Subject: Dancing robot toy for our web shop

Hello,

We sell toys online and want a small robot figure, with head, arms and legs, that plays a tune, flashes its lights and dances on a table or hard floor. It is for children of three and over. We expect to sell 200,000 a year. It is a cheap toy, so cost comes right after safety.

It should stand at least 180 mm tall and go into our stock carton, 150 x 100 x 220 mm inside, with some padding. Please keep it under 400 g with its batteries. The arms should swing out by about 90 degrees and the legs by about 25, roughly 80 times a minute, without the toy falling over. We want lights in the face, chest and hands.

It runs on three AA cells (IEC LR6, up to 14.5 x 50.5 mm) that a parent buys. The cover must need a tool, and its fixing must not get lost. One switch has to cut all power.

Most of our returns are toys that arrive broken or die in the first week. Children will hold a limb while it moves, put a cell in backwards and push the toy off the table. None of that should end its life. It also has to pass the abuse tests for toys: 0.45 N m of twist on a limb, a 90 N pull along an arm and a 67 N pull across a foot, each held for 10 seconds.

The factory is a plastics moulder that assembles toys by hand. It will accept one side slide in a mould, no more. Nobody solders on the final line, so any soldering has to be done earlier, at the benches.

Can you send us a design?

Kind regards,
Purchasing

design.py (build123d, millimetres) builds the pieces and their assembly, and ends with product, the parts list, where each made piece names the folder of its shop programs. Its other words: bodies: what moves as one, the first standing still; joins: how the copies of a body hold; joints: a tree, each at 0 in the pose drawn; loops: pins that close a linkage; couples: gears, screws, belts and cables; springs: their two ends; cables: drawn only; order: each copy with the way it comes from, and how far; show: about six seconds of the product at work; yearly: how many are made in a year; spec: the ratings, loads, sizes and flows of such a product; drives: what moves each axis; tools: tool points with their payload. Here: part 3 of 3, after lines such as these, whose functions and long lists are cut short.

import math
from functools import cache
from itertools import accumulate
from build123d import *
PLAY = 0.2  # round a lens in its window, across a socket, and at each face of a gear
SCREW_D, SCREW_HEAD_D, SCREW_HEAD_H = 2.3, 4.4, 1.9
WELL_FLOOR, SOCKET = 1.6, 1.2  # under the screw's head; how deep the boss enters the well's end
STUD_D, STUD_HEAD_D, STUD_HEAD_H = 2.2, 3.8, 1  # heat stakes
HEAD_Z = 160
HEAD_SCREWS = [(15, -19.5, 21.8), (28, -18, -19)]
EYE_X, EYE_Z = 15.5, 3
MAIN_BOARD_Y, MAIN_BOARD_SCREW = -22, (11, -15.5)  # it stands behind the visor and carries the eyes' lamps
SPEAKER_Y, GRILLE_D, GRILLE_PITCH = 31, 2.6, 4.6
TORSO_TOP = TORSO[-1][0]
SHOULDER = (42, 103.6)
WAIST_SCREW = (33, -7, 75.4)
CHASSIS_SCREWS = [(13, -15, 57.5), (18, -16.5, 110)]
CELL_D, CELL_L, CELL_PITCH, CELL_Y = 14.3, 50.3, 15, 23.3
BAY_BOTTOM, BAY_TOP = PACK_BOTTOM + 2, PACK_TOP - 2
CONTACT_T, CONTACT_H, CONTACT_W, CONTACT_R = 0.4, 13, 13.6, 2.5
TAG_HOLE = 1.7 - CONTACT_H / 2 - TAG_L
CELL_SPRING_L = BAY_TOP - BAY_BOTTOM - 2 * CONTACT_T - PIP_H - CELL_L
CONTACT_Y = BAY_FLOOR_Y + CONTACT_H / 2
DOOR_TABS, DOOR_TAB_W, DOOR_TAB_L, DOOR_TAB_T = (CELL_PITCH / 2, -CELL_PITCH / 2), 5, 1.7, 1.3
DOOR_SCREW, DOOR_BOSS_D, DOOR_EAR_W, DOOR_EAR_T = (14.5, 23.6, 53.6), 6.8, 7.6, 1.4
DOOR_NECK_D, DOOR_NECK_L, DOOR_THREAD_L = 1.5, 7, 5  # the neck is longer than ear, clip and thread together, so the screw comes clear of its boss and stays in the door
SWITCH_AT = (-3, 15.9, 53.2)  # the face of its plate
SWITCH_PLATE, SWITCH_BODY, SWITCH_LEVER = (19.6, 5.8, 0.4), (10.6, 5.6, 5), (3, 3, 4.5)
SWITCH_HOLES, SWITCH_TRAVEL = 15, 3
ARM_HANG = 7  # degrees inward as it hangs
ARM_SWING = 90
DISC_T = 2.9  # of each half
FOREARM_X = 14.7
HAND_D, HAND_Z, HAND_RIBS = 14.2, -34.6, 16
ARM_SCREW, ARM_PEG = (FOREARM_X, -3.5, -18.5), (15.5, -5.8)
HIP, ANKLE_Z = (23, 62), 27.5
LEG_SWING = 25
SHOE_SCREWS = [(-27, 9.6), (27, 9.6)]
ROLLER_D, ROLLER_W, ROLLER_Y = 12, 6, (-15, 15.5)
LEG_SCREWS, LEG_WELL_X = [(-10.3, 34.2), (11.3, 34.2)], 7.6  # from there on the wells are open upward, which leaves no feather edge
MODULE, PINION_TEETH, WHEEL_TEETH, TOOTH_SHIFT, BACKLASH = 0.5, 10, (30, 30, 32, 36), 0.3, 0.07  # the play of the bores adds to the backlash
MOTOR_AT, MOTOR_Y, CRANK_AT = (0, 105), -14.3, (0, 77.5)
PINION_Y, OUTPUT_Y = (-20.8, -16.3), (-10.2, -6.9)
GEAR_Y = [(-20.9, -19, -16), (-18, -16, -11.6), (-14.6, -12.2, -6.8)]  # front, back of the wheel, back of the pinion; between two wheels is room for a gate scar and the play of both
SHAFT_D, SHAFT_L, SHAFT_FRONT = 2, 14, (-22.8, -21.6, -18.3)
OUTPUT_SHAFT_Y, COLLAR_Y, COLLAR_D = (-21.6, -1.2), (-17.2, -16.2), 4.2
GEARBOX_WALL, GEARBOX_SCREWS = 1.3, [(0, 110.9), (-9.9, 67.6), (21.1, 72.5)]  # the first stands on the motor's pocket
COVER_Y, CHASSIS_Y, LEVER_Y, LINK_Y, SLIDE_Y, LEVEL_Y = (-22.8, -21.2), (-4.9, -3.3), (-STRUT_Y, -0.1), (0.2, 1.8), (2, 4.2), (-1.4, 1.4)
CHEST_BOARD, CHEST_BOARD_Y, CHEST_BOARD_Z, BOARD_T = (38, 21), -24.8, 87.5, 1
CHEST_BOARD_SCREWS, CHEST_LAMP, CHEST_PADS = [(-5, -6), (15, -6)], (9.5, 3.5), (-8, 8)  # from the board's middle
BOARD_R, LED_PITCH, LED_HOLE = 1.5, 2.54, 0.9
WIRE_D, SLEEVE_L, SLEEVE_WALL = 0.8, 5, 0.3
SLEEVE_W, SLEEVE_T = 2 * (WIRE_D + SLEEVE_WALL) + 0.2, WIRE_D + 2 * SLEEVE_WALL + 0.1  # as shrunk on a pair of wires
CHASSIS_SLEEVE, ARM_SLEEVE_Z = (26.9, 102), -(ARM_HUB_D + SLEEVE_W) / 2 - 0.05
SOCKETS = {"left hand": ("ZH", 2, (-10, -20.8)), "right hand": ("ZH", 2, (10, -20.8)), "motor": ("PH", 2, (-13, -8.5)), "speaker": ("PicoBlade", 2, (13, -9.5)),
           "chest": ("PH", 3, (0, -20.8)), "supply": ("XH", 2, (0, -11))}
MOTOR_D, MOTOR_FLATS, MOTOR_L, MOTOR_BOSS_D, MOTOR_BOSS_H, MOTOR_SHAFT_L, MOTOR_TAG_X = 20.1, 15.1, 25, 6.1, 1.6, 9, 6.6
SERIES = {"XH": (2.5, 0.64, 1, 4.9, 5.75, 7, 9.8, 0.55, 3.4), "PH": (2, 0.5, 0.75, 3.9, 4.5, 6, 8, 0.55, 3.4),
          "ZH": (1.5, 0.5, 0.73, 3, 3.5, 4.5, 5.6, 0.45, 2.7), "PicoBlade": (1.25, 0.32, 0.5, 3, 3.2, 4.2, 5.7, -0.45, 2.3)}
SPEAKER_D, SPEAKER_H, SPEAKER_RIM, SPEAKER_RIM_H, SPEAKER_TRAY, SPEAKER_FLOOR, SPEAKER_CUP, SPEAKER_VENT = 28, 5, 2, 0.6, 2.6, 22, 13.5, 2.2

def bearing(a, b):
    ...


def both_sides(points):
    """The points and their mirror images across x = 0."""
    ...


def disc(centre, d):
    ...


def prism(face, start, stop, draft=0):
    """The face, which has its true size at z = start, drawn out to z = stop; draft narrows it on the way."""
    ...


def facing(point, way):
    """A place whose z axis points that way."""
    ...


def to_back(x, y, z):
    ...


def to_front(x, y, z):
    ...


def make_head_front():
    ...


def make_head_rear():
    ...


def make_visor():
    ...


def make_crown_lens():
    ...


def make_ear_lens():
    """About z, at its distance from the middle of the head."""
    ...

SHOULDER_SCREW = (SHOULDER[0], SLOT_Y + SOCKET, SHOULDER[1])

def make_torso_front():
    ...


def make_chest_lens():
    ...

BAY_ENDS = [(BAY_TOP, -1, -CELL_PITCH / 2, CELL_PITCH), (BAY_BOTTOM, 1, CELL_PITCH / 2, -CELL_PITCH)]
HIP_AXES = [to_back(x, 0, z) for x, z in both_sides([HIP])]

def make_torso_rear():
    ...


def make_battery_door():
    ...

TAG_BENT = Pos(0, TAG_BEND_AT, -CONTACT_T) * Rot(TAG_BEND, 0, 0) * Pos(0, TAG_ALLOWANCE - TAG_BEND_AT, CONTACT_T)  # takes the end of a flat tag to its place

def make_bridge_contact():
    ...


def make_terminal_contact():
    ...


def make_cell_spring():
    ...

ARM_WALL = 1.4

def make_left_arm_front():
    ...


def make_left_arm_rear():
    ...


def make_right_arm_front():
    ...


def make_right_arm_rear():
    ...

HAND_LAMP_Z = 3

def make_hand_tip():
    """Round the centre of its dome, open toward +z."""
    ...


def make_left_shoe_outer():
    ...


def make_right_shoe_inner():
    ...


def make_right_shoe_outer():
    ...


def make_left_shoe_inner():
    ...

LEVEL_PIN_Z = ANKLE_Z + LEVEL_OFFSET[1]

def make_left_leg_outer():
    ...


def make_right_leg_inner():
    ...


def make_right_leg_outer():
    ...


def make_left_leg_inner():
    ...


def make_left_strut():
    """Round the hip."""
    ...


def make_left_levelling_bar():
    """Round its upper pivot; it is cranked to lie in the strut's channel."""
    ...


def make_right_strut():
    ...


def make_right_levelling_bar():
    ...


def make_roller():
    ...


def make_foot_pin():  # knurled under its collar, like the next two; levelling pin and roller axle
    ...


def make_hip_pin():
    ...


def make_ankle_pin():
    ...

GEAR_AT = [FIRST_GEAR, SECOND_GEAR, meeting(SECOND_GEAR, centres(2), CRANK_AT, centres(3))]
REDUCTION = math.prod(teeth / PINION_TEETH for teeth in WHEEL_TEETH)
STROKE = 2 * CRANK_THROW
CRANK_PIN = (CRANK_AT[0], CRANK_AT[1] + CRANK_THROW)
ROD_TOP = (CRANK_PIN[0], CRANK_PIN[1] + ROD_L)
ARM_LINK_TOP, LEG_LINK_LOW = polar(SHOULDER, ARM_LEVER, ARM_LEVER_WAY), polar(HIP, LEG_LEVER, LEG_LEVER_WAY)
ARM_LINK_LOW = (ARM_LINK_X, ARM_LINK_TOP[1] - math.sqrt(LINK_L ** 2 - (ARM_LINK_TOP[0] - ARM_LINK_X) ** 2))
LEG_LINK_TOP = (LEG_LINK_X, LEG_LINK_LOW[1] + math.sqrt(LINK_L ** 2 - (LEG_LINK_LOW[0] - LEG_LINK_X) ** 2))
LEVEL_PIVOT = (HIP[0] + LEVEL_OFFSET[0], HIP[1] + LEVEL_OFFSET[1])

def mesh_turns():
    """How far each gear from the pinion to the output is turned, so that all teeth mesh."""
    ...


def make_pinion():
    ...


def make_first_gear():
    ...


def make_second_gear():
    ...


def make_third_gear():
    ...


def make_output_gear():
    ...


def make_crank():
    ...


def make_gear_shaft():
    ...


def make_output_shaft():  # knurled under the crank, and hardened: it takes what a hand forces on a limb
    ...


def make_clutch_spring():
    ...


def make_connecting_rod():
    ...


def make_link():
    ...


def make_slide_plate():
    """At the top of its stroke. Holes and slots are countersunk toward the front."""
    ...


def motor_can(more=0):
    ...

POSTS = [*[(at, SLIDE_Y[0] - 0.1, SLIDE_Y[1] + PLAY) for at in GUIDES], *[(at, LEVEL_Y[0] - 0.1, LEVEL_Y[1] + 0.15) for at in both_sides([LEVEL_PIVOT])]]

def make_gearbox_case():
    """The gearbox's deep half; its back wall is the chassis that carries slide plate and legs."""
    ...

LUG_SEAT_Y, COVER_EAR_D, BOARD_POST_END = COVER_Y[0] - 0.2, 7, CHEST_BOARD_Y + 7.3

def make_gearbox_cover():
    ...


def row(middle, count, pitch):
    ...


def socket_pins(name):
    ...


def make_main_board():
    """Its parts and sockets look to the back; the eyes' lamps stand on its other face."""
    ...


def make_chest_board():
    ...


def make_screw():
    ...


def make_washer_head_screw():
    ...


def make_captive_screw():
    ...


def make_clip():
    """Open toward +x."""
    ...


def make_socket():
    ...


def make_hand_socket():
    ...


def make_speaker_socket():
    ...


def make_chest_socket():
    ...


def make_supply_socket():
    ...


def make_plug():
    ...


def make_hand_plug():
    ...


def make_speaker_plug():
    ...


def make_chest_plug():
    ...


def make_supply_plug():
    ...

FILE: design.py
def make_sleeve():
    """As shrunk on its pair of wires, which run along z."""
    with BuildPart() as sleeve:
        with BuildSketch():
            SlotOverall(SLEEVE_W, SLEEVE_T)
            SlotOverall(SLEEVE_W - 2 * SLEEVE_WALL, SLEEVE_T - 2 * SLEEVE_WALL, mode=Mode.SUBTRACT)
        extrude(amount=SLEEVE_L / 2, both=True)
    return sleeve.part


def make_cell():
    r = CELL_D / 2
    with BuildPart() as cell:
        with BuildSketch(Plane.XZ):
            Polygon((0, 0), (r - 0.4, 0), (r, 0.5), (r, CELL_L - 1.7), (r - 0.4, CELL_L - 1.2), (2.55, CELL_L - 1.2), (2.55, CELL_L), (0, CELL_L), align=None)
        revolve(axis=Axis.Z)
    return cell.part


LED_LEAD = 1.9  # as clipped


def make_lamp():
    with BuildPart() as lamp:
        with BuildSketch(Plane.XZ):
            with BuildLine():
                Polyline((0, 5.2), (0, 0), (1.9, 0), (1.9, 1), (1.5, 1), (1.5, 3.7))
                RadiusArc((0, 5.2), (1.5, 3.7), 1.5)
            make_face()
        revolve(axis=Axis.Z)
        with Locations(*both_sides([(LED_PITCH / 2, 0, -LED_LEAD / 2)])):
            Cylinder(LED_HOLE / 2 - 0.1, LED_LEAD)
    return lamp.part


def make_motor():
    can = Pos(-MOTOR_AT[0], -MOTOR_AT[1])
    with BuildPart() as motor:
        add(prism(can * motor_can(), 0, 5 - MOTOR_L))
        fillet(motor.faces().sort_by(Axis.Z)[-1].edges(), 0.9)
        add(prism(can * motor_can(-0.5), 5 - MOTOR_L, -MOTOR_L))  # plastic end cap
        add(prism(disc((0, 0), MOTOR_BOSS_D), -MOTOR_L - 1.5, MOTOR_BOSS_H))
        add(prism(disc((0, 0), SHAFT_D + 0.04), -MOTOR_BOSS_H - 1, 3), mode=Mode.SUBTRACT)
        with Locations(*both_sides([(MOTOR_TAG_X, 0, -MOTOR_L - 1.5)])):
            Box(0.4, 2, 3)
    return motor.part


def make_motor_shaft():
    with BuildPart() as shaft:
        add(prism(disc((0, 0), SHAFT_D), -MOTOR_BOSS_H - 0.9, MOTOR_SHAFT_L))
        chamfer(shaft.edges().group_by(Axis.Z)[-1], 0.2)
    return shaft.part


def make_speaker_basket():
    a, b, g = SPEAKER_D / 2 - SPEAKER_RIM - 0.8, SPEAKER_FLOOR / 2, -SPEAKER_RIM_H
    with BuildPart() as basket:
        with BuildSketch(Plane.XZ):  # 0.5 mm sheet, pressed to a tray with a flat rim
            with BuildLine():
                Polyline((0, -SPEAKER_TRAY), (b, -SPEAKER_TRAY), (a, g), (SPEAKER_D / 2, g), (SPEAKER_D / 2, g - 0.5), (a + 0.5, g - 0.5), (b + 0.4, -SPEAKER_TRAY - 0.5), (0, -SPEAKER_TRAY - 0.5), close=True)
            make_face()
        revolve(axis=Axis.Z)
        with PolarLocations((SPEAKER_CUP + SPEAKER_FLOOR) / 4, 6):
            Cylinder(SPEAKER_VENT / 2, 100, mode=Mode.SUBTRACT)
        with Locations((0, 0, -SPEAKER_H)):
            Cylinder(SPEAKER_CUP / 2, SPEAKER_H - SPEAKER_TRAY, align=(Align.CENTER, Align.CENTER, Align.MIN))  # the magnet in its cup
        fillet(basket.edges().group_by(Axis.Z)[0], 0.5)
    return basket.part


def make_speaker_cone():
    a, g, c = SPEAKER_D / 2 - SPEAKER_RIM, -SPEAKER_RIM_H, SPEAKER_CUP * 0.36
    roll, low = 0.07 * SPEAKER_D, -SPEAKER_TRAY + 0.6
    with BuildPart() as cone:
        with BuildSketch(Plane.XZ):  # rim, roll, cone and dome: one curve drawn twice, 0.25 mm apart
            with BuildLine():
                for up in (0, 0.25):
                    Line((a - 0.02, g + up), (a - 0.8, g + up))
                    ThreePointArc((a - 0.8, g + up), (a - 0.8 - roll / 2, g + up + 0.1 * roll), (a - 0.8 - roll, g + up))
                    Line((a - 0.8 - roll, g + up), (c, low + up))
                    ThreePointArc((c, low + up), (c / 2, low + up + 0.19 * c), (0, low + up + 0.25 * c))
                Line((a - 0.02, g), (a - 0.02, g + 0.25))
                Line((0, low + 0.25 * c), (0, low + 0.25 * c + 0.25))
            make_face()
        revolve(axis=Axis.Z)
    return cone.part


def make_speaker_gasket():
    with BuildPart() as gasket:
        Cylinder(SPEAKER_D / 2, SPEAKER_RIM_H, align=(Align.CENTER, Align.CENTER, Align.MAX))
        Cylinder(SPEAKER_D / 2 - SPEAKER_RIM, SPEAKER_RIM_H, align=(Align.CENTER, Align.CENTER, Align.MAX), mode=Mode.SUBTRACT)
    return gasket.part


def make_speaker_terminals():
    wide = (SPEAKER_FLOOR - SPEAKER_CUP) / 2 - 0.6
    with BuildPart() as terminals:
        with Locations((0, -(SPEAKER_FLOOR + SPEAKER_CUP) / 4, -SPEAKER_TRAY - 0.5)):
            Box(SPEAKER_CUP * 0.38, wide, 0.6, align=(Align.CENTER, Align.CENTER, Align.MAX))
        with Locations((-SPEAKER_CUP * 0.1, -(SPEAKER_FLOOR + SPEAKER_CUP) / 4, -SPEAKER_TRAY - 1.1), (SPEAKER_CUP * 0.1, -(SPEAKER_FLOOR + SPEAKER_CUP) / 4, -SPEAKER_TRAY - 1.1)):
            Cylinder(min(wide, SPEAKER_CUP * 0.2) * 0.4, 0.2, align=(Align.CENTER, Align.CENTER, Align.MAX))  # solder
    return terminals.part


SPEAKER_TAG_R = (SPEAKER_FLOOR + SPEAKER_CUP) / 4
SWITCH_TAG_L = 2.5


def make_switch():
    """Its plate's face on z = 0, the lever toward +z."""
    with BuildPart() as switch:
        with BuildSketch():
            RectangleRounded(*SWITCH_PLATE[:2], 1)
            with Locations(*both_sides([(SWITCH_HOLES / 2, 0)])):
                Circle((STUD_D + PLAY) / 2, mode=Mode.SUBTRACT)
        extrude(amount=-SWITCH_PLATE[2])
        Box(*SWITCH_BODY, align=(Align.CENTER, Align.CENTER, Align.MAX))
        Box(SWITCH_LEVER[0] + SWITCH_TRAVEL + 0.04, SWITCH_LEVER[1] + 0.1, 3, mode=Mode.SUBTRACT)
        with Locations(*[(SWITCH_TRAVEL * k, 0, -SWITCH_BODY[2] - SWITCH_TAG_L / 2) for k in (-1, 0, 1)]):
            Box(0.4, 1.6, SWITCH_TAG_L)
    return switch.part


def make_switch_lever():
    with BuildPart() as lever:
        with Locations((-SWITCH_TRAVEL / 2, 0, -1.45)):
            Box(*SWITCH_LEVER[:2], SWITCH_LEVER[2] + 1.45, align=(Align.CENTER, Align.CENTER, Align.MIN))
    return lever.part


# ---------------------------------------------------------------- Where the pieces go
SIDES = {"left": 1, "right": -1}
HEAD = Pos(0, 0, HEAD_Z)
ARM = {side: Pos(side * SHOULDER[0], 0, SHOULDER[1]) * Rot(0, side * ARM_HANG, 0) for side in (1, -1)}
HAND = {side: ARM[side] * Pos(side * FOREARM_X, 0, HAND_Z) for side in (1, -1)}
FOOT = {side: Pos(side * HIP[0], 0, 0) for side in (1, -1)}
MAIN_BOARD_PLACE, CHEST_BOARD_PLACE = to_back(0, MAIN_BOARD_Y, HEAD_Z) * Rot(0, 0, 180), to_front(0, CHEST_BOARD_Y, CHEST_BOARD_Z)
SOCKET_PLACES = {name: MAIN_BOARD_PLACE * Pos(*at, BOARD_T) for name, (_, _, at) in SOCKETS.items()}
HAND_LEADS = [f"{word} hand" for word in SIDES]
SPEAKER = to_back(0, SPEAKER_Y, HEAD_Z) * Rot(0, 0, 180)
SUNK = Pos(0, 0, WELL_FLOOR)
CHASSIS_SLEEVES = {side: to_back(side * CHASSIS_SLEEVE[0], CHASSIS_Y[1], CHASSIS_SLEEVE[1]) for side in (1, -1)}
ARM_SLEEVES = {side: ARM[side] * Pos(0, ARM_WALL - DISC_T + SLEEVE_T / 2, ARM_SLEEVE_Z) * Rot(0, side * 90, 0) for side in (1, -1)}
TERMINALS = [Pos(x, CONTACT_Y, end) * Rot(0, 90 - 90 * way, 0) for end, way, _, x in BAY_ENDS]  # plus, minus
ANKLE, LEVEL_PIN = (HIP[0], ANKLE_Z), (LEVEL_PIVOT[0], LEVEL_PIN_Z)
ROLLERS = [(side * HIP[0], y, ROLLER_D / 2) for side in (1, -1) for y in ROLLER_Y]
CELLS = [(-CELL_PITCH, 1), (0, -1), (CELL_PITCH, 1)]  # x, and the way that plus points
LINK_ENDS = [*zip(both_sides([ARM_LINK_LOW]), both_sides([ARM_LINK_TOP])), *zip(both_sides([LEG_LINK_TOP]), both_sides([LEG_LINK_LOW]))]  # slide plate, limb


def spot(at, y=0):
    """A point of the front view in a layer."""
    return [at[0], y, at[1]]


def on_axis(at, y=0, turn=0):
    return to_front(*spot(at, y)) * Rot(0, 0, turn)


def on_contact(x, way, lift=0):
    """A place on the contact under a cell's minus end, looking along the cell."""
    return Pos(x, CELL_Y, (BAY_BOTTOM if way > 0 else BAY_TOP) + way * (CONTACT_T + lift)) * Rot(90 - 90 * way, 0, 0)


if __name__ == "__main__":
    screw, washer_head_screw = make_screw(), make_washer_head_screw()
    ear_lens, hand_tip, lamp, roller, foot_pin, gear_shaft, link = make_ear_lens(), make_hand_tip(), make_lamp(), make_roller(), make_foot_pin(), make_gear_shaft(), make_link()
    bridge, terminal, cell, cell_spring, sleeve = make_bridge_contact(), make_terminal_contact(), make_cell(), make_cell_spring(), make_sleeve()
    hand_socket, hand_plug, hip_pin, ankle_pin = make_hand_socket(), make_hand_plug(), make_hip_pin(), make_ankle_pin()
    turns = mesh_turns()
    assembly = Compound(children=[
        HEAD * make_head_front(),  # Head front-1
        HEAD * make_head_rear(),  # Head rear-1
        HEAD * make_visor(),  # Visor-1
        HEAD * make_crown_lens(),  # Crown lens-1
        *[HEAD * Rot(0, side * 90, 0) * ear_lens for side in (1, -1)],  # Ear lens
        MAIN_BOARD_PLACE * make_main_board(),  # Main board-1
        HEAD * to_front(EYE_X, MAIN_BOARD_Y, EYE_Z) * lamp,  # Green LED-1
        HEAD * to_front(-EYE_X, MAIN_BOARD_Y, EYE_Z) * lamp,  # Red LED-1
        *[MAIN_BOARD_PLACE * Pos(*at, BOARD_T) * screw for at in both_sides([MAIN_BOARD_SCREW])],  # Main board screw
        SOCKET_PLACES["motor"] * make_socket(),  # Socket-1
        *[SOCKET_PLACES[name] * hand_socket for name in HAND_LEADS],  # Hand socket
        SOCKET_PLACES["speaker"] * make_speaker_socket(),  # Speaker socket-1
        SOCKET_PLACES["chest"] * make_chest_socket(),  # Chest socket-1
        SOCKET_PLACES["supply"] * make_supply_socket(),  # Supply socket-1
        SOCKET_PLACES["motor"] * make_plug(),  # Plug-1
        *[SOCKET_PLACES[name] * hand_plug for name in HAND_LEADS],  # Hand plug
        SOCKET_PLACES["speaker"] * make_speaker_plug(),  # Speaker plug-1
        SOCKET_PLACES["chest"] * make_chest_plug(),  # Chest plug-1
        SOCKET_PLACES["supply"] * make_supply_plug(),  # Supply plug-1
        SPEAKER * make_speaker_basket(),  # Speaker basket-1
        SPEAKER * make_speaker_cone(),  # Speaker cone-1
        SPEAKER * make_speaker_gasket(),  # Speaker gasket-1
        SPEAKER * make_speaker_terminals(),  # Speaker terminals-1
        *[HEAD * to_back(*at) * SUNK * screw for at in both_sides(HEAD_SCREWS)],  # Head screw
        make_torso_front(),  # Torso front-1
        make_torso_rear(),  # Torso rear-1
        make_chest_lens(),  # Chest lens-1
        *[to_back(*at) * SUNK * screw for at in both_sides([WAIST_SCREW, SHOULDER_SCREW])],  # Torso screw
        make_battery_door(),  # Battery door-1
        to_back(*DOOR_SCREW) * Pos(0, 0, DOOR_NECK_L) * make_captive_screw(),  # Door screw-1
        to_back(*DOOR_SCREW) * Pos(0, 0, 0.05) * Rot(0, 0, -90) * make_clip(),  # Door clip-1
        *[Pos(x, CONTACT_Y, end) * Rot(0, 90 - 90 * way, 0) * bridge for end, way, x, _ in BAY_ENDS],  # Bridge contact
        *[place * terminal for place in TERMINALS],  # Terminal contact
        *[on_contact(x, way) * cell_spring for x, way in CELLS],  # Cell spring
        *[on_contact(x, way, CELL_SPRING_L) * cell for x, way in CELLS],  # Cell
        to_back(*SWITCH_AT) * make_switch(),  # Switch-1
        to_back(*SWITCH_AT) * make_switch_lever(),  # Switch lever-1
        make_gearbox_case(),  # Gearbox case-1
        make_gearbox_cover(),  # Gearbox cover-1
        *[on_axis(at, LUG_SEAT_Y) * screw for at in GEARBOX_SCREWS],  # Gearbox screw
        *[to_back(*at) * SUNK * screw for at in both_sides(CHASSIS_SCREWS)],  # Chassis screw
        on_axis(MOTOR_AT, MOTOR_Y) * make_motor(),  # Motor-1
        on_axis(MOTOR_AT, MOTOR_Y) * make_motor_shaft(),  # Motor shaft-1
        on_axis(MOTOR_AT, 0, turns[0]) * make_pinion(),  # Pinion-1
        on_axis(GEAR_AT[0], 0, turns[1]) * make_first_gear(),  # First gear-1
        on_axis(GEAR_AT[1], 0, turns[2]) * make_second_gear(),  # Second gear-1
        on_axis(GEAR_AT[2], 0, turns[3]) * make_third_gear(),  # Third gear-1
        *[on_axis(at, y + SHAFT_L / 2) * gear_shaft for at, y in zip(GEAR_AT, SHAFT_FRONT)],  # Gear shaft
        on_axis(CRANK_AT) * make_output_gear(),  # Output gear-1
        on_axis(CRANK_AT) * make_output_shaft(),  # Output shaft-1
        on_axis(CRANK_AT, OUTPUT_Y[0]) * make_clutch_spring(),  # Clutch spring-1
        on_axis(CRANK_AT) * make_crank(),  # Crank-1
        on_axis(CRANK_PIN, LINK_Y[1], 90) * make_connecting_rod(),  # Connecting rod-1
        make_slide_plate(),  # Slide plate-1
        *[on_axis(b, LINK_Y[1], bearing(b, a)) * link for a, b in LINK_ENDS],  # Link
        *[to_back(*spot(at, end)) * washer_head_screw for at, _, end in POSTS],  # Pivot screw
        CHEST_BOARD_PLACE * make_chest_board(),  # Chest board-1
        CHEST_BOARD_PLACE * Pos(*CHEST_LAMP, BOARD_T) * lamp,  # Red LED-2
        CHEST_BOARD_PLACE * Pos(-CHEST_LAMP[0], CHEST_LAMP[1], BOARD_T) * lamp,  # Green LED-2
        *[CHEST_BOARD_PLACE * Pos(*at, BOARD_T) * screw for at in CHEST_BOARD_SCREWS],  # Chest board screw
        ARM[1] * make_left_arm_front(),  # Left arm front-1
        ARM[1] * make_left_arm_rear(),  # Left arm rear-1
        ARM[-1] * make_right_arm_front(),  # Right arm front-1
        ARM[-1] * make_right_arm_rear(),  # Right arm rear-1
        *[HAND[side] * hand_tip for side in (1, -1)],  # Hand tip
        *[HAND[side] * Pos(0, 0, HAND_LAMP_Z + 1) * Rot(180, 0, 0) * lamp for side in (1, -1)],  # Hand LED
        *[place * sleeve for place in (*ARM_SLEEVES.values(), *CHASSIS_SLEEVES.values())],  # Wire sleeve
        *[ARM[side] * to_back(side * ARM_SCREW[0], *ARM_SCREW[1:]) * SUNK * screw for side in (1, -1)],  # Arm screw
        Pos(*spot(HIP)) * make_left_strut(),  # Left strut-1
        Pos(*spot(both_sides([HIP])[1])) * make_right_strut(),  # Right strut-1
        Pos(*spot(LEVEL_PIVOT)) * make_left_levelling_bar(),  # Left levelling bar-1
        Pos(*spot(both_sides([LEVEL_PIVOT])[1])) * make_right_levelling_bar(),  # Right levelling bar-1
        *[place * hip_pin for place in HIP_AXES],  # Hip pin
        *[to_back(*spot(at)) * ankle_pin for at in both_sides([ANKLE])],  # Ankle pin
        *[on_axis(at) * foot_pin for at in both_sides([LEVEL_PIN])],  # Levelling pin
        FOOT[1] * make_left_leg_outer(),  # Left leg outer-1
        FOOT[1] * make_left_leg_inner(),  # Left leg inner-1
        FOOT[-1] * make_right_leg_outer(),  # Right leg outer-1
        FOOT[-1] * make_right_leg_inner(),  # Right leg inner-1
        *[FOOT[side] * facing((0, *at), (-side, 0, 0)) * SUNK * screw for side in (1, -1) for at in LEG_SCREWS],  # Leg screw
        FOOT[1] * make_left_shoe_outer(),  # Left shoe outer-1
        FOOT[1] * make_left_shoe_inner(),  # Left shoe inner-1
        FOOT[-1] * make_right_shoe_outer(),  # Right shoe outer-1
        FOOT[-1] * make_right_shoe_inner(),  # Right shoe inner-1
        *[FOOT[side] * facing((0, *at), (-side, 0, 0)) * SUNK * screw for side in (1, -1) for at in SHOE_SCREWS],  # Shoe screw
        *[to_front(*at) * roller for at in ROLLERS],  # Roller
        *[to_front(*at) * foot_pin for at in ROLLERS],  # Roller axle
    ])


# ---------------------------------------------------------------- The product
WHITE, BLACK, BLUE = "#f3f3f8 plastic", "#121214 plastic", "#1236dc translucent plastic"  # the lenses have a light blue dye, which looks deep over the dark inside and lets the bright lamps through
ACETAL = "acetal (POM)"
MADE = {
    ("ABS", WHITE): ["Head front", "Head rear", "Torso front", "Torso rear", "Battery door", "Left leg outer", "Left leg inner", "Right leg outer", "Right leg inner"],
    ("ABS", BLACK): ["Left arm front", "Left arm rear", "Right arm front", "Right arm rear", "Left shoe outer", "Left shoe inner", "Right shoe outer", "Right shoe inner",
                     "Gearbox case", "Gearbox cover"],
    ("PC", BLUE): ["Visor", "Crown lens", "Ear lens", "Chest lens", "Hand tip"],
    (ACETAL, BLACK): ["Roller"],
    ("PA6-GF30", BLACK): ["Left strut", "Right strut", "Left levelling bar", "Right levelling bar", "Link"],
    (ACETAL, "white plastic"): ["Pinion", "Second gear", "Output gear", "Slide plate"],
    ("PA6", "#e6dfc8 plastic"): ["First gear", "Third gear", "Crank", "Connecting rod"],
    ("cold-heading steel C10C", "nickel"): ["Gear shaft", "Hip pin", "Ankle pin", "Levelling pin", "Roller axle"],
    ("bolt steel 23MnB4", "nickel"): ["Output shaft"],
    ("steel DC01", "nickel"): ["Bridge contact", "Terminal contact"],
    ("spring steel", "nickel"): ["Cell spring", "Clutch spring"],
    ("FR4", "green plastic"): ["Main board", "Chest board"],
}
pieces = {name: {"folder": name.lower().replace(" ", "_"), "material": material, "finish": finish} for (material, finish), names in MADE.items() for name in names}
for name in ("Levelling pin", "Roller axle"):
    pieces[name]["folder"] = "foot_pin"
for name in ("Head front", "Torso front", "Torso rear", "Bridge contact", "Terminal contact"):
    pieces[name]["set"] = True
MOTOR, LOUDSPEAKER, SWITCH = "small brushed DC motor 130, 6 V, 12500 rpm, knurled shaft", "small loudspeaker 28 x 5, 8 ohm, 0.5 W", "panel slide switch SPDT 19.6 x 5.8, 1.5 A at 12 V DC, 3 mm travel"
pieces |= {
    **{f"{where} screw": {"bought": "TAPPING 2.3x8"} for where in ("Head", "Torso", "Gearbox", "Chassis", "Arm", "Leg", "Shoe", "Main board", "Chest board")},
    "Door screw": {"bought": "captive tapping screw 2.3 x 12, blunt, neck 1.5 x 7", "material": "steel", "finish": "zinc steel", "grams": 0.4,
                   "threads": [{"male": True, "d": SCREW_D, "pitch": -1, "from": [0, 0, -DOOR_NECK_L], "to": [0, 0, -DOOR_NECK_L - DOOR_THREAD_L]}]},
    "Door clip": {"bought": "DIN6799 1.5"},
    **{name: {"bought": bought, "material": "PA6", "finish": "white plastic", "grams": grams} for name, bought, grams in (
        ("Socket", "pin header JST B2B-PH-K, 2 ways, 2 A", 0.12), ("Chest socket", "pin header JST B3B-PH-K, 3 ways, 2 A", 0.17), ("Supply socket", "pin header JST B2B-XH-A, 2 ways, 3 A", 0.25),
        ("Hand socket", "pin header JST B2B-ZR, 2 ways, 1 A", 0.07), ("Speaker socket", "pin header Molex PicoBlade 53047-0210, 2 ways, 1 A", 0.05),
        ("Hand plug", "keyed plug JST ZHR-2 with crimp contacts, 1 A", 0.06), ("Speaker plug", "keyed plug Molex PicoBlade 51021-0200 with crimp contacts, 1 A", 0.05),
        ("Plug", "keyed plug JST PHR-2 with crimp contacts, 2 A", 0.14), ("Chest plug", "keyed plug JST PHR-3 with crimp contacts, 2 A", 0.2),
        ("Supply plug", "keyed plug JST XHP-2 with crimp contacts, 3 A", 0.28))},
    "Wire sleeve": {"bought": "heat-shrink sleeve 2.4, cut 5 long", "material": "PVC", "finish": "black plastic", "grams": 0.02},
    "Pivot screw": {"bought": "washer-head tapping screw 2.3 x 6", "material": "steel", "finish": "zinc steel", "grams": 0.45,
                    "threads": [{"male": True, "d": SCREW_D, "pitch": -1, "from": [0, 0, 0], "to": [0, 0, -6]}]},
    **{f"{name} LED": {"bought": f"LED 3 mm, {colour}, high brightness, 20 mA", "material": "epoxy", "finish": "clear", "grams": 0.12} for name, colour in (("Red", "red"), ("Green", "green"), ("Hand", "blue"))},
    "Cell": {"bought": "CELL AA"},
    "Motor": {"bought": MOTOR, "material": "steel", "finish": "zinc steel", "grams": 16.6},
    "Motor shaft": {"bought": MOTOR, "material": "steel", "finish": "steel", "grams": 0.3},
    "Switch": {"bought": SWITCH, "material": "steel", "finish": "nickel", "grams": 1},
    "Switch lever": {"bought": SWITCH, "material": "PA6", "finish": "black plastic", "grams": 0.1},
    "Speaker basket": {"bought": LOUDSPEAKER, "material": "zinc steel", "finish": "zinc steel", "grams": 5.2},
    "Speaker cone": {"bought": LOUDSPEAKER, "material": "paper or polyester film", "finish": "black", "grams": 0.16, "flexible": True},
    "Speaker gasket": {"bought": LOUDSPEAKER, "material": "grey board", "finish": "grey", "grams": 0.08},
    "Speaker terminals": {"bought": LOUDSPEAKER, "material": "epoxy board with solder pads", "finish": "green", "grams": 0.03},
}


def copies(name, *numbers):
    return [f"{name}-{n}" for n in numbers or (1,)]


def singles(*names):
    return [f"{name}-1" for name in names]


def hinge(name, on, moves, at, way=-1, swing=None):
    """A hinge square to the front view; with way -1 it turns anticlockwise there."""
    return {"name": name, "type": "hinge", "on": on, "moves": moves, "at": at, "axis": [0, way, 0], **({"range": [0, swing]} if swing else {})}


def put(names, way, travel):
    return {"put": [names] if isinstance(names, str) else names, "from": way, "travel": travel}


def group(name, first, *steps):
    return {"group": name, "steps": [{"put": [first]}, *steps]}


FROM_FRONT, FROM_BACK, LINK_MIDDLE = [0, -1, 0], [0, 1, 0], sum(LINK_Y) / 2
SPEAKER_PARTS = [name for name, piece in pieces.items() if piece.get("bought") == LOUDSPEAKER]
GEARS = ["First gear", "Second gear", "Third gear"]
bodies, joints, loops, joins, limb_groups = {}, [], [], [], []
for n, (word, side) in enumerate(SIDES.items(), 1):
    Word, pair, inner = word.title(), (2 * n - 1, 2 * n), [-side, 0, 0]
    foot, strut, level, arm = (f"{word} {part}" for part in ("foot", "strut", "levelling bar", "arm"))
    here = lambda at, y=0: spot((side * at[0], at[1]), y)
    bodies |= {foot: [*singles(*[f"{Word} {part} {half}" for part in ("shoe", "leg") for half in ("outer", "inner")]), *copies("Shoe screw", *pair), *copies("Leg screw", *pair)],
               strut: [f"{Word} strut-1", f"Hip pin-{n}", f"Ankle pin-{n}"], level: [f"{Word} levelling bar-1", f"Levelling pin-{n}"],
               arm: [f"{Word} arm front-1", f"{Word} arm rear-1", f"Hand tip-{n}", f"Hand LED-{n}", f"Wire sleeve-{n}", f"Arm screw-{n}"],
               f"{arm} link": [f"Link-{n}"], f"{word} leg link": [f"Link-{n + 2}"]}
    # Both feet roll apart under a torso that only dips. Here the left foot stands, and the chain runs up its leg and down the other
    leg = [hinge(f"{word} ankle", *[foot, strut][::side], here(ANKLE), -1, LEG_SWING), hinge(f"{word} hip", *[strut, "torso"][::side], here(HIP), 1, LEG_SWING)]
    joints += [*leg[::side], hinge(level, "torso", level, here(LEVEL_PIVOT, sum(LEVEL_Y) / 2), -side, LEG_SWING), hinge(f"{word} shoulder", "torso", arm, here(SHOULDER), -side, ARM_SWING)]
    loops += [{"between": [foot, level], "at": here(LEVEL_PIN), "axis": FROM_FRONT}, {"between": [f"{arm} link", arm], "at": here(ARM_LINK_TOP, LINK_MIDDLE), "axis": FROM_FRONT},
              {"between": [f"{word} leg link", strut], "at": here(LEG_LINK_LOW, LINK_MIDDLE), "axis": FROM_FRONT}]
    joins += [[f"Hip pin-{n}", f"{Word} strut-1", "press"], [f"Ankle pin-{n}", f"{Word} strut-1", "press"], [f"Levelling pin-{n}", f"{Word} levelling bar-1", "press"],
              [f"Hand LED-{n}", f"Hand tip-{n}", "glue"], [f"Wire sleeve-{n}", f"{Word} arm front-1", "glue"], [f"Wire sleeve-{n + 2}", "Gearbox case-1", "glue"]]
    for k, end in zip(pair, ("toe", "heel")):
        name = f"{word} {end} roller"
        bodies[name] = [f"Roller-{k}", f"Roller axle-{k}"]
        joints.append(hinge(name, foot, name, list(ROLLERS[k - 1])))
        joins.append([f"Roller axle-{k}", f"Roller-{k}", "press"])
        limb_groups.append(group(name, f"Roller-{k}", put(f"Roller axle-{k}", FROM_FRONT, 12)))
    along_arm = list(Vector(0, 0, 1).rotate(Axis.Y, side * ARM_HANG))
    limb_groups += [
        group(f"{word} shoe", f"{Word} shoe outer-1", put(f"@{word} toe roller", inner, 20), put(f"@{word} heel roller", inner, 20), put(f"{Word} shoe inner-1", inner, 25),
              put(copies("Shoe screw", *pair), inner, 30)),
        group(strut, f"{Word} strut-1", put([f"Hip pin-{n}", f"Ankle pin-{n}"], FROM_BACK, 25)),
        group(level, f"{Word} levelling bar-1", put(f"Levelling pin-{n}", FROM_FRONT, 12)),
        group(f"{word} leg", f"{Word} leg outer-1", put(f"@{word} shoe", inner, 30), put(f"@{level}", inner, 35), put(f"@{strut}", inner, 30), put(f"{Word} leg inner-1", inner, 35),
              put(copies("Leg screw", *pair), inner, 30)),
        group(f"{word} hand", f"Hand tip-{n}", put(f"Hand LED-{n}", along_arm, 12)),
        group(arm, f"{Word} arm front-1", put(f"@{word} hand", FROM_BACK, 20), put([f"Wire sleeve-{n}", f"Link-{n}"], FROM_BACK, 10), put(f"{Word} arm rear-1", FROM_BACK, 20), put(f"Arm screw-{n}", FROM_BACK, 25))]
PLUGS = {**{name: f"Hand plug-{n}" for n, name in enumerate(HAND_LEADS, 1)}, "motor": "Plug-1", "speaker": "Speaker plug-1", "chest": "Chest plug-1", "supply": "Supply plug-1"}
HEADERS = {name: copy.replace("Plug", "Socket").replace("plug", "socket") for name, copy in PLUGS.items()}
bodies |= {
    "torso": [*singles("Torso front", "Torso rear", "Chest lens", "Battery door", "Door screw", "Door clip", "Switch", "Gearbox case", "Gearbox cover", "Motor", "Main board", "Head front", "Head rear",
                       "Visor", "Crown lens", "Chest board", *SPEAKER_PARTS), *copies("Wire sleeve", 3, 4), *PLUGS.values(), *HEADERS.values(),
              *[copy for count, names in ((2, ("Ear lens", "Red LED", "Green LED", "Chest board screw", "Bridge contact", "Terminal contact", "Main board screw")),
                                          (3, ("Cell spring", "Cell", "Gearbox screw", "Gear shaft")), (4, ("Head screw", "Torso screw", "Chassis screw")), (len(POSTS), ("Pivot screw",)))
                for name in names for copy in copies(name, *range(1, count + 1))]],
    "rotor": singles("Motor shaft", "Pinion"), **{name.lower(): singles(name) for name in (*GEARS, "Connecting rod", "Slide plate", "Switch lever")},
    "crank": singles("Crank", "Output shaft", "Output gear", "Clutch spring")}  # the output gear is free on its shaft, and clicks over the crank's dogs when a limb is held; here it turns with the crank

joints += [
    hinge("crank", "torso", "crank", spot(CRANK_AT, sum(CHASSIS_Y) / 2)),
    *[hinge(name.lower(), "torso", name.lower(), spot(at, layer[1])) for name, at, layer in zip(GEARS, GEAR_AT, GEAR_Y)],
    hinge("rotor", "torso", "rotor", spot(MOTOR_AT, MOTOR_Y)),
    hinge("connecting rod", "crank", "connecting rod", spot(CRANK_PIN, LINK_MIDDLE)),
    {"name": "slide plate", "type": "slide", "on": "torso", "moves": "slide plate", "at": spot(CRANK_AT, sum(SLIDE_Y) / 2), "axis": [0, 0, -1], "range": [0, STROKE]},
    *[hinge(name, "slide plate", name, spot(at, LINK_MIDDLE)) for name, (at, _) in zip([f"{word} {limb} link" for limb in ("arm", "leg") for word in SIDES], LINK_ENDS)],
    {"name": "switch", "type": "slide", "on": "torso", "moves": "switch lever", "at": list(SWITCH_AT), "axis": [1, 0, 0], "range": [0, SWITCH_TRAVEL], "holds_by": singles("Switch", "Switch lever")}]  # its own detent
loops.append({"between": ["connecting rod", "slide plate"], "at": spot(ROD_TOP, LINK_MIDDLE), "axis": FROM_FRONT})
joins += [["Head front-1", "Visor-1", "stake"], ["Torso front-1", "Chest lens-1", "stake"], ["Torso rear-1", "Switch-1", "stake"], ["Speaker gasket-1", "Head rear-1", "glue"], ["Door clip-1", "Door screw-1", "snap"],
          ["Motor shaft-1", "Pinion-1", "press"], ["Output shaft-1", "Crank-1", "press"],  # every pressed pin is knurled, and goes in up to its collar or to the bore's floor
          *[[socket, "Main board-1", "solder"] for socket in HEADERS.values()], *[[PLUGS[name], HEADERS[name], "press"] for name in SOCKETS],
          *[[f"{colour} LED-{n}", f"{board} board-1", "solder"] for colour in ("Red", "Green") for n, board in ((1, "Main"), (2, "Chest"))],
          ["Cell spring-1", "Terminal contact-2", "solder"], ["Cell spring-2", "Bridge contact-1", "solder"], ["Cell spring-3", "Bridge contact-2", "solder"]]
WHEELS = [("rotor", "Pinion-1"), *[(name.lower(), f"{name}-1") for name in GEARS], ("crank", "Output gear-1")]


# ---- Wiring
def point(place, *at):
    return tuple((place * Pos(*at)).position)


def wire(colour, *stops):
    """A wire through points on the torso, or through (body, point)."""
    stops = [stop if isinstance(stop[0], str) else ("torso", stop) for stop in stops]
    points = [Vector(at) for _, at in stops]
    legs = [(b - a).normalized() for a, b in zip(points, points[1:])]
    ways = [legs[0], *[(a + b).normalized() for a, b in zip(legs, legs[1:])], legs[-1]]
    return {"d": WIRE_D, "finish": f"{colour} plastic", "through": [[body, [round(c, 2) for c in at], [round(c, 2) for c in way]] for (body, at), way in zip(stops, ways)]}


def to_plug(name, way, x, y):
    """Up through the neck at (x, y), and into one way of a plug on the main board."""
    px, py, pz = point(MAIN_BOARD_PLACE, *socket_pins(name)[way], BOARD_T + SERIES[SOCKETS[name][0]][6])
    return [(x, y, TORSO_TOP + 0.5), (x, y, TORSO_TOP + 7), ((x + px) / 2, py + 11 + y / 3, pz - 7), (px, py + 4.5, pz - 0.3), (px, py, pz)]


def hand_wire(word, way):
    """From the lamp to the sleeve in the arm, out under the shoulder, in a loop that gives the swing its slack, and through the sleeve in the chassis's notch."""
    side, arm, lane = SIDES[word], f"{word} arm", (2 * way - 1) * (WIRE_D / 2 + 0.02)
    inside = lambda x, z, y=-0.75: (arm, point(ARM[side], side * x, y, z))
    lead, (x, z), y = FOREARM_X + (2 * way - 1) * LED_PITCH / 2, CHASSIS_SLEEVE, CHASSIS_Y[1]
    loop = [(35.2, -0.75, 95.2), (34.8, -0.9, 90), (35, -2.6, 86), (34.3, -6.5, 85), (33, -10, 88), (31, -11.5, 94), (x + 1, -10.5, z - 1.5), (x, y - 3.5, z), (x, y + 2.8, z),
            (x - 1.5, 2.2, z + 1.8), (19, 3.5, 109), (11, 1, 114.8)]
    return wire("white" if way else "blue", inside(lead, HAND_Z + HAND_LAMP_Z + 1 + LED_LEAD, 0), inside(lead - 1.2, -24.8, 0), inside(9.3 + lane, -19), inside(9.1 + lane, -10.5),
                inside(5.8 + 0.4 * lane, ARM_SLEEVE_Z - 0.9 + lane), inside(2, ARM_SLEEVE_Z + lane), inside(-2, ARM_SLEEVE_Z + lane),
                *[(side * (u - lane), v, w) for u, v, w in loop], *to_plug(f"{word} hand", way, side * (8 - lane), -2))


def chest_wire(colour, way):
    x, y, z = point(CHEST_BOARD_PLACE, *row(CHEST_PADS, 3, LED_PITCH)[way], -WIRE_D / 2 - 0.05)
    lane = CHEST_PADS[0] + way - 1
    return wire(colour, (x, y, z), (x, y + 0.4, z + 6), (lane, -23.6, 110.5), (lane, -16, 115.6), (lane + 2, -8, 116), *to_plug("chest", way, lane + 4, -4))


def speaker_wire(way):
    """Its loop lets the back of the head lie beside the face while the plug goes in."""
    x, y, z = point(MAIN_BOARD_PLACE, *socket_pins("speaker")[way], BOARD_T + SERIES[SOCKETS["speaker"][0]][6])
    lane = 1 - 2 * way
    loop = [(-22, -2, 156), (-30, 5, 168), (-18, 10, 173), (0, 11, 178), (20, 10, 171), (26, 12, 158), (14, 17, 151), (3, 22, 150)]
    return wire("yellow" if way else "orange", (x, y, z), (x, y + 4, z), *[(u, v + lane / 2, w + lane / 2) for u, v, w in loop], (lane * SPEAKER_CUP / 10, *SPEAKER_TAG))


PLUS_TAG, MINUS_TAG = [point(place * TAG_BENT, 0, TAG_HOLE, CONTACT_T) for place in TERMINALS]
SWITCH_TAG_Y = SWITCH_AT[1] - SWITCH_BODY[2] - SWITCH_TAG_L + 0.7
MOTOR_TAG_Y = MOTOR_Y + MOTOR_L + 2
SPEAKER_TAG = (SPEAKER_Y - SPEAKER_TRAY - 1.1, HEAD_Z - SPEAKER_TAG_R)
cables = [
    wire("red", PLUS_TAG, (CELL_PITCH, 12, 108), (13, 11, 76), (3, 9.5, 63), (SWITCH_AT[0] + SWITCH_TRAVEL, SWITCH_TAG_Y, SWITCH_AT[2] + 0.8)),
    wire("red", (SWITCH_AT[0], SWITCH_TAG_Y, SWITCH_AT[2] + 0.8), (-4.5, 9.5, 63), (-11, 11, 74), (-14, 11, 92), (-13.5, 8, 108), (-7, 5, 115), *to_plug("supply", 0, -3, 4)),
    wire("black", MINUS_TAG, (-CELL_PITCH, 12, 70), (-16, 11, 92), (-15, 8, 108.5), (-8.3, 5, 115.5), *to_plug("supply", 1, -4.2, 4)),
    *[wire(colour, (side * MOTOR_TAG_X, MOTOR_TAG_Y, MOTOR_AT[1] + 1), (side * MOTOR_TAG_X, MOTOR_TAG_Y, 110.5), (side * 3 + 2, 8, 114.6), (3 + side / 2, 1, 115.6), *to_plug("motor", way, 3 + side / 2, -2))
      for way, (colour, side) in enumerate((("red", 1), ("black", -1)))],
    *[chest_wire(colour, way) for way, colour in enumerate(("white", "pink", "green"))],
    *[speaker_wire(way) for way in (0, 1)],
    *[hand_wire(word, way) for word in SIDES for way in (0, 1)]]

order = [
    group("chest board", "Chest board-1", put(["Red LED-2", "Green LED-2"], FROM_FRONT, 8)),
    {"group": "motor", "steps": [{"put": singles("Motor", "Motor shaft")}, put("Pinion-1", FROM_FRONT, 10)]},
    group("gearbox", "Gearbox case-1", put(copies("Gear shaft", 1, 2, 3), FROM_FRONT, 25), put("Crank-1", FROM_BACK, 15),
          *[put(copy, FROM_FRONT, 28) for copy in singles("Output gear", "Clutch spring", "Output shaft", *GEARS[::-1], "Gearbox cover")],
          put(copies("Gearbox screw", 1, 2, 3), FROM_FRONT, 12), put("@chest board", FROM_FRONT, 12), put(copies("Chest board screw", 1, 2), FROM_FRONT, 15), put("@motor", FROM_BACK, 35)),
    *limb_groups,
    *[group(name, contact, put(spring, [0, 0, way], 10)) for name, contact, spring, (_, way) in
      zip(("minus terminal", "upper bridge", "lower bridge"), ("Terminal contact-2", "Bridge contact-1", "Bridge contact-2"), copies("Cell spring", 1, 2, 3), CELLS)],
    group("back", "Torso rear-1", put(singles("Switch", "Switch lever"), FROM_FRONT, 30), *[put(name, FROM_BACK, 25) for name in ("Terminal contact-1", "@minus terminal", "@upper bridge", "@lower bridge")]),
    group("main board", "Main board-1", put(["Red LED-1", "Green LED-1"], FROM_FRONT, 8), put(list(HEADERS.values()), FROM_BACK, 8)),
    group("face", "Head front-1", put("Visor-1", FROM_BACK, 45), put("@main board", FROM_BACK, 35), put(copies("Main board screw", 1, 2), FROM_BACK, 35)),
    group("back of head", "Head rear-1", put(singles(*SPEAKER_PARTS), FROM_FRONT, 45)),
    {"put": ["Torso front-1"]},
    put("Chest lens-1", FROM_BACK, 45), put("@gearbox", FROM_BACK, 45), put(copies("Chassis screw", 1, 2, 3, 4), FROM_BACK, 35),
    *[put(f"@{word} {limb}", FROM_BACK, 80) for limb in ("leg", "arm") for word in SIDES],
    # Each link is pushed to the upper end of its groove, and the rod into its fork: all five pins then stand under their holes in the slide plate.
    put([*copies("Wire sleeve", 3, 4), *copies("Link", 3, 4), "Connecting rod-1"], FROM_BACK, 20), put("Slide plate-1", FROM_BACK, 20), put(copies("Pivot screw", *range(1, len(POSTS) + 1)), FROM_BACK, 20),
    put("@back", FROM_BACK, 45), put(copies("Torso screw", 1, 2, 3, 4), FROM_BACK, 45),
    # Every lead is soldered in its own group. Five lie in the neck as the torso is shut, and are plugged in from the open back of the face; the speaker's plug goes in last.
    put("@face", FROM_FRONT, 45), put(list(PLUGS.values()), FROM_BACK, 30), put([*copies("Ear lens", 1, 2), "Crown lens-1"], FROM_BACK, 45), put("@back of head", FROM_BACK, 45), put(copies("Head screw", 1, 2, 3, 4), FROM_BACK, 65),
    put(copies("Cell", 1, 2, 3), FROM_BACK, 25), {"put": ["Battery door-1"], "path": [[0, 0, -DOOR_TAB_L - 0.1], [0, 20, 0]]}, put("Door screw-1", FROM_BACK, 15),
    put("Door clip-1", [0, 0, -1], 8)]

MOTOR_RPM, MOTOR_RATED, TRAIN_EFFICIENCY = 8500, 0.7e-3, 0.65  # on 4.5 V, while the toy dances; N m
CLUTCH_SLIP = 0.07  # N m, from the spring's 16 N on dogs of 45 degrees; the dance takes 0.05, and the stalled motor would give 0.17
LIMB_TWIST, PULL, CROSS_PULL = 0.45, 90, 67  # the abuse tests for toys, N m about a limb's axis, N along it and N across it; near dead centre the clutch can't give way, and the links take the twist
CRANK_SPEED = round(MOTOR_RPM * 6 / REDUCTION)
CRANK_RATED = MOTOR_RATED * REDUCTION * TRAIN_EFFICIENCY
product = {
    "name": "Dancing light-and-music toy robot",
    "yearly": 200000,
    "pieces": pieces,
    "bodies": bodies,
    "joins": joins,
    "joints": joints,
    "loops": loops,
    "couples": [{"follows": WHEELS[k][0], "drive": WHEELS[k + 1][0], "ratio": -WHEEL_TEETH[k] / PINION_TEETH, "between": [WHEELS[k][1], WHEELS[k + 1][1]]} for k in (3, 2, 1, 0)],
    "springs": [{"copy": "Clutch spring-1", "from": ["crank", spot(CRANK_AT, OUTPUT_Y[0])], "to": ["crank", spot(CRANK_AT, COLLAR_Y[1])]},
                *[{"copy": f"Cell spring-{n}", "from": ["torso", list(point(on_contact(x, way), 0, 0, 0))], "to": ["torso", list(point(on_contact(x, way), 0, 0, CELL_SPRING_L))]}
                  for n, (x, way) in enumerate(CELLS, 1)]],
    "drives": [{"joint": "crank", "by": singles("Motor", "Motor shaft"), "rated": round(CRANK_RATED, 3), "peak": CLUTCH_SLIP, "speed": CRANK_SPEED}],
    "tools": [{"on": f"Hand tip-{n}", "at": [round(c, 1) for c in point(HAND[side], 0, 0, -HAND_D / 2)], "payload_kg": 0} for n, side in enumerate(SIDES.values(), 1)],
    # One rail: 4.5 V from three AA cells. Motor 0.3 A, speaker 0.25 A at its peaks and lamps 0.1 A make 0.65 A, and 0.85 A while the clutch slips.
    # Plus terminal - switch (1.5 A) - supply plug - main board (resettable fuse that holds 1.1 A, reverse guard Q4) - minus terminal; the switch cuts everything.
    # Motor: transistor Q1 with its diode, red and black pair. Speaker: transistor Q3, orange and yellow pair. Red lamps: transistor Q2. Green and blue lamps, in turn with them: Q5.
    # Eyes: on the main board. Chest: white, pink and green wires to the chest board. Hands: blue and white pairs, looped between a sleeve in the arm and one on the chassis.
    # Each lead ends in a keyed plug on the main board, and each circuit has a size of plug of its own; all but the speaker's run through the neck.
    "cables": cables,
    "order": order,
    "show": [{"move": {"switch": SWITCH_TRAVEL}, "seconds": 0.4}, {"light": True, "seconds": 0.4}, {"move": {"crank": 7 * 360}, "seconds": round(7 * 360 / CRANK_SPEED, 1), "steady": True}],
    "spec": {"size": [136, None, 200], "volts": 4.5, "grams": 320,  # the mass, with cells, is an estimate
             "work": [{"drive": "crank", "by": "motor", "out": out, "travel": travel, "newtons": torque, "rated": round(1000 * CRANK_RATED)}
                      for out, travel, torque in (("left shoulder", ARM_SWING, 10), ("right hip", LEG_SWING, 40))],
             "loads": [*[{"joint": joint, "newton_metres": LIMB_TWIST} for joint in ("left shoulder", "right hip")],
                       {"on": "Hand tip-1", "newtons": PULL, "way": [round(c, 2) for c in (HAND[1].position - ARM[1].position).normalized()]},
                       *[{"on": "Right shoe outer-1", "newtons": CROSS_PULL, "way": way, "at": [-HIP[0], 0, 10]} for way in (FROM_FRONT, FROM_BACK, [-1, 0, 0])]]},
}
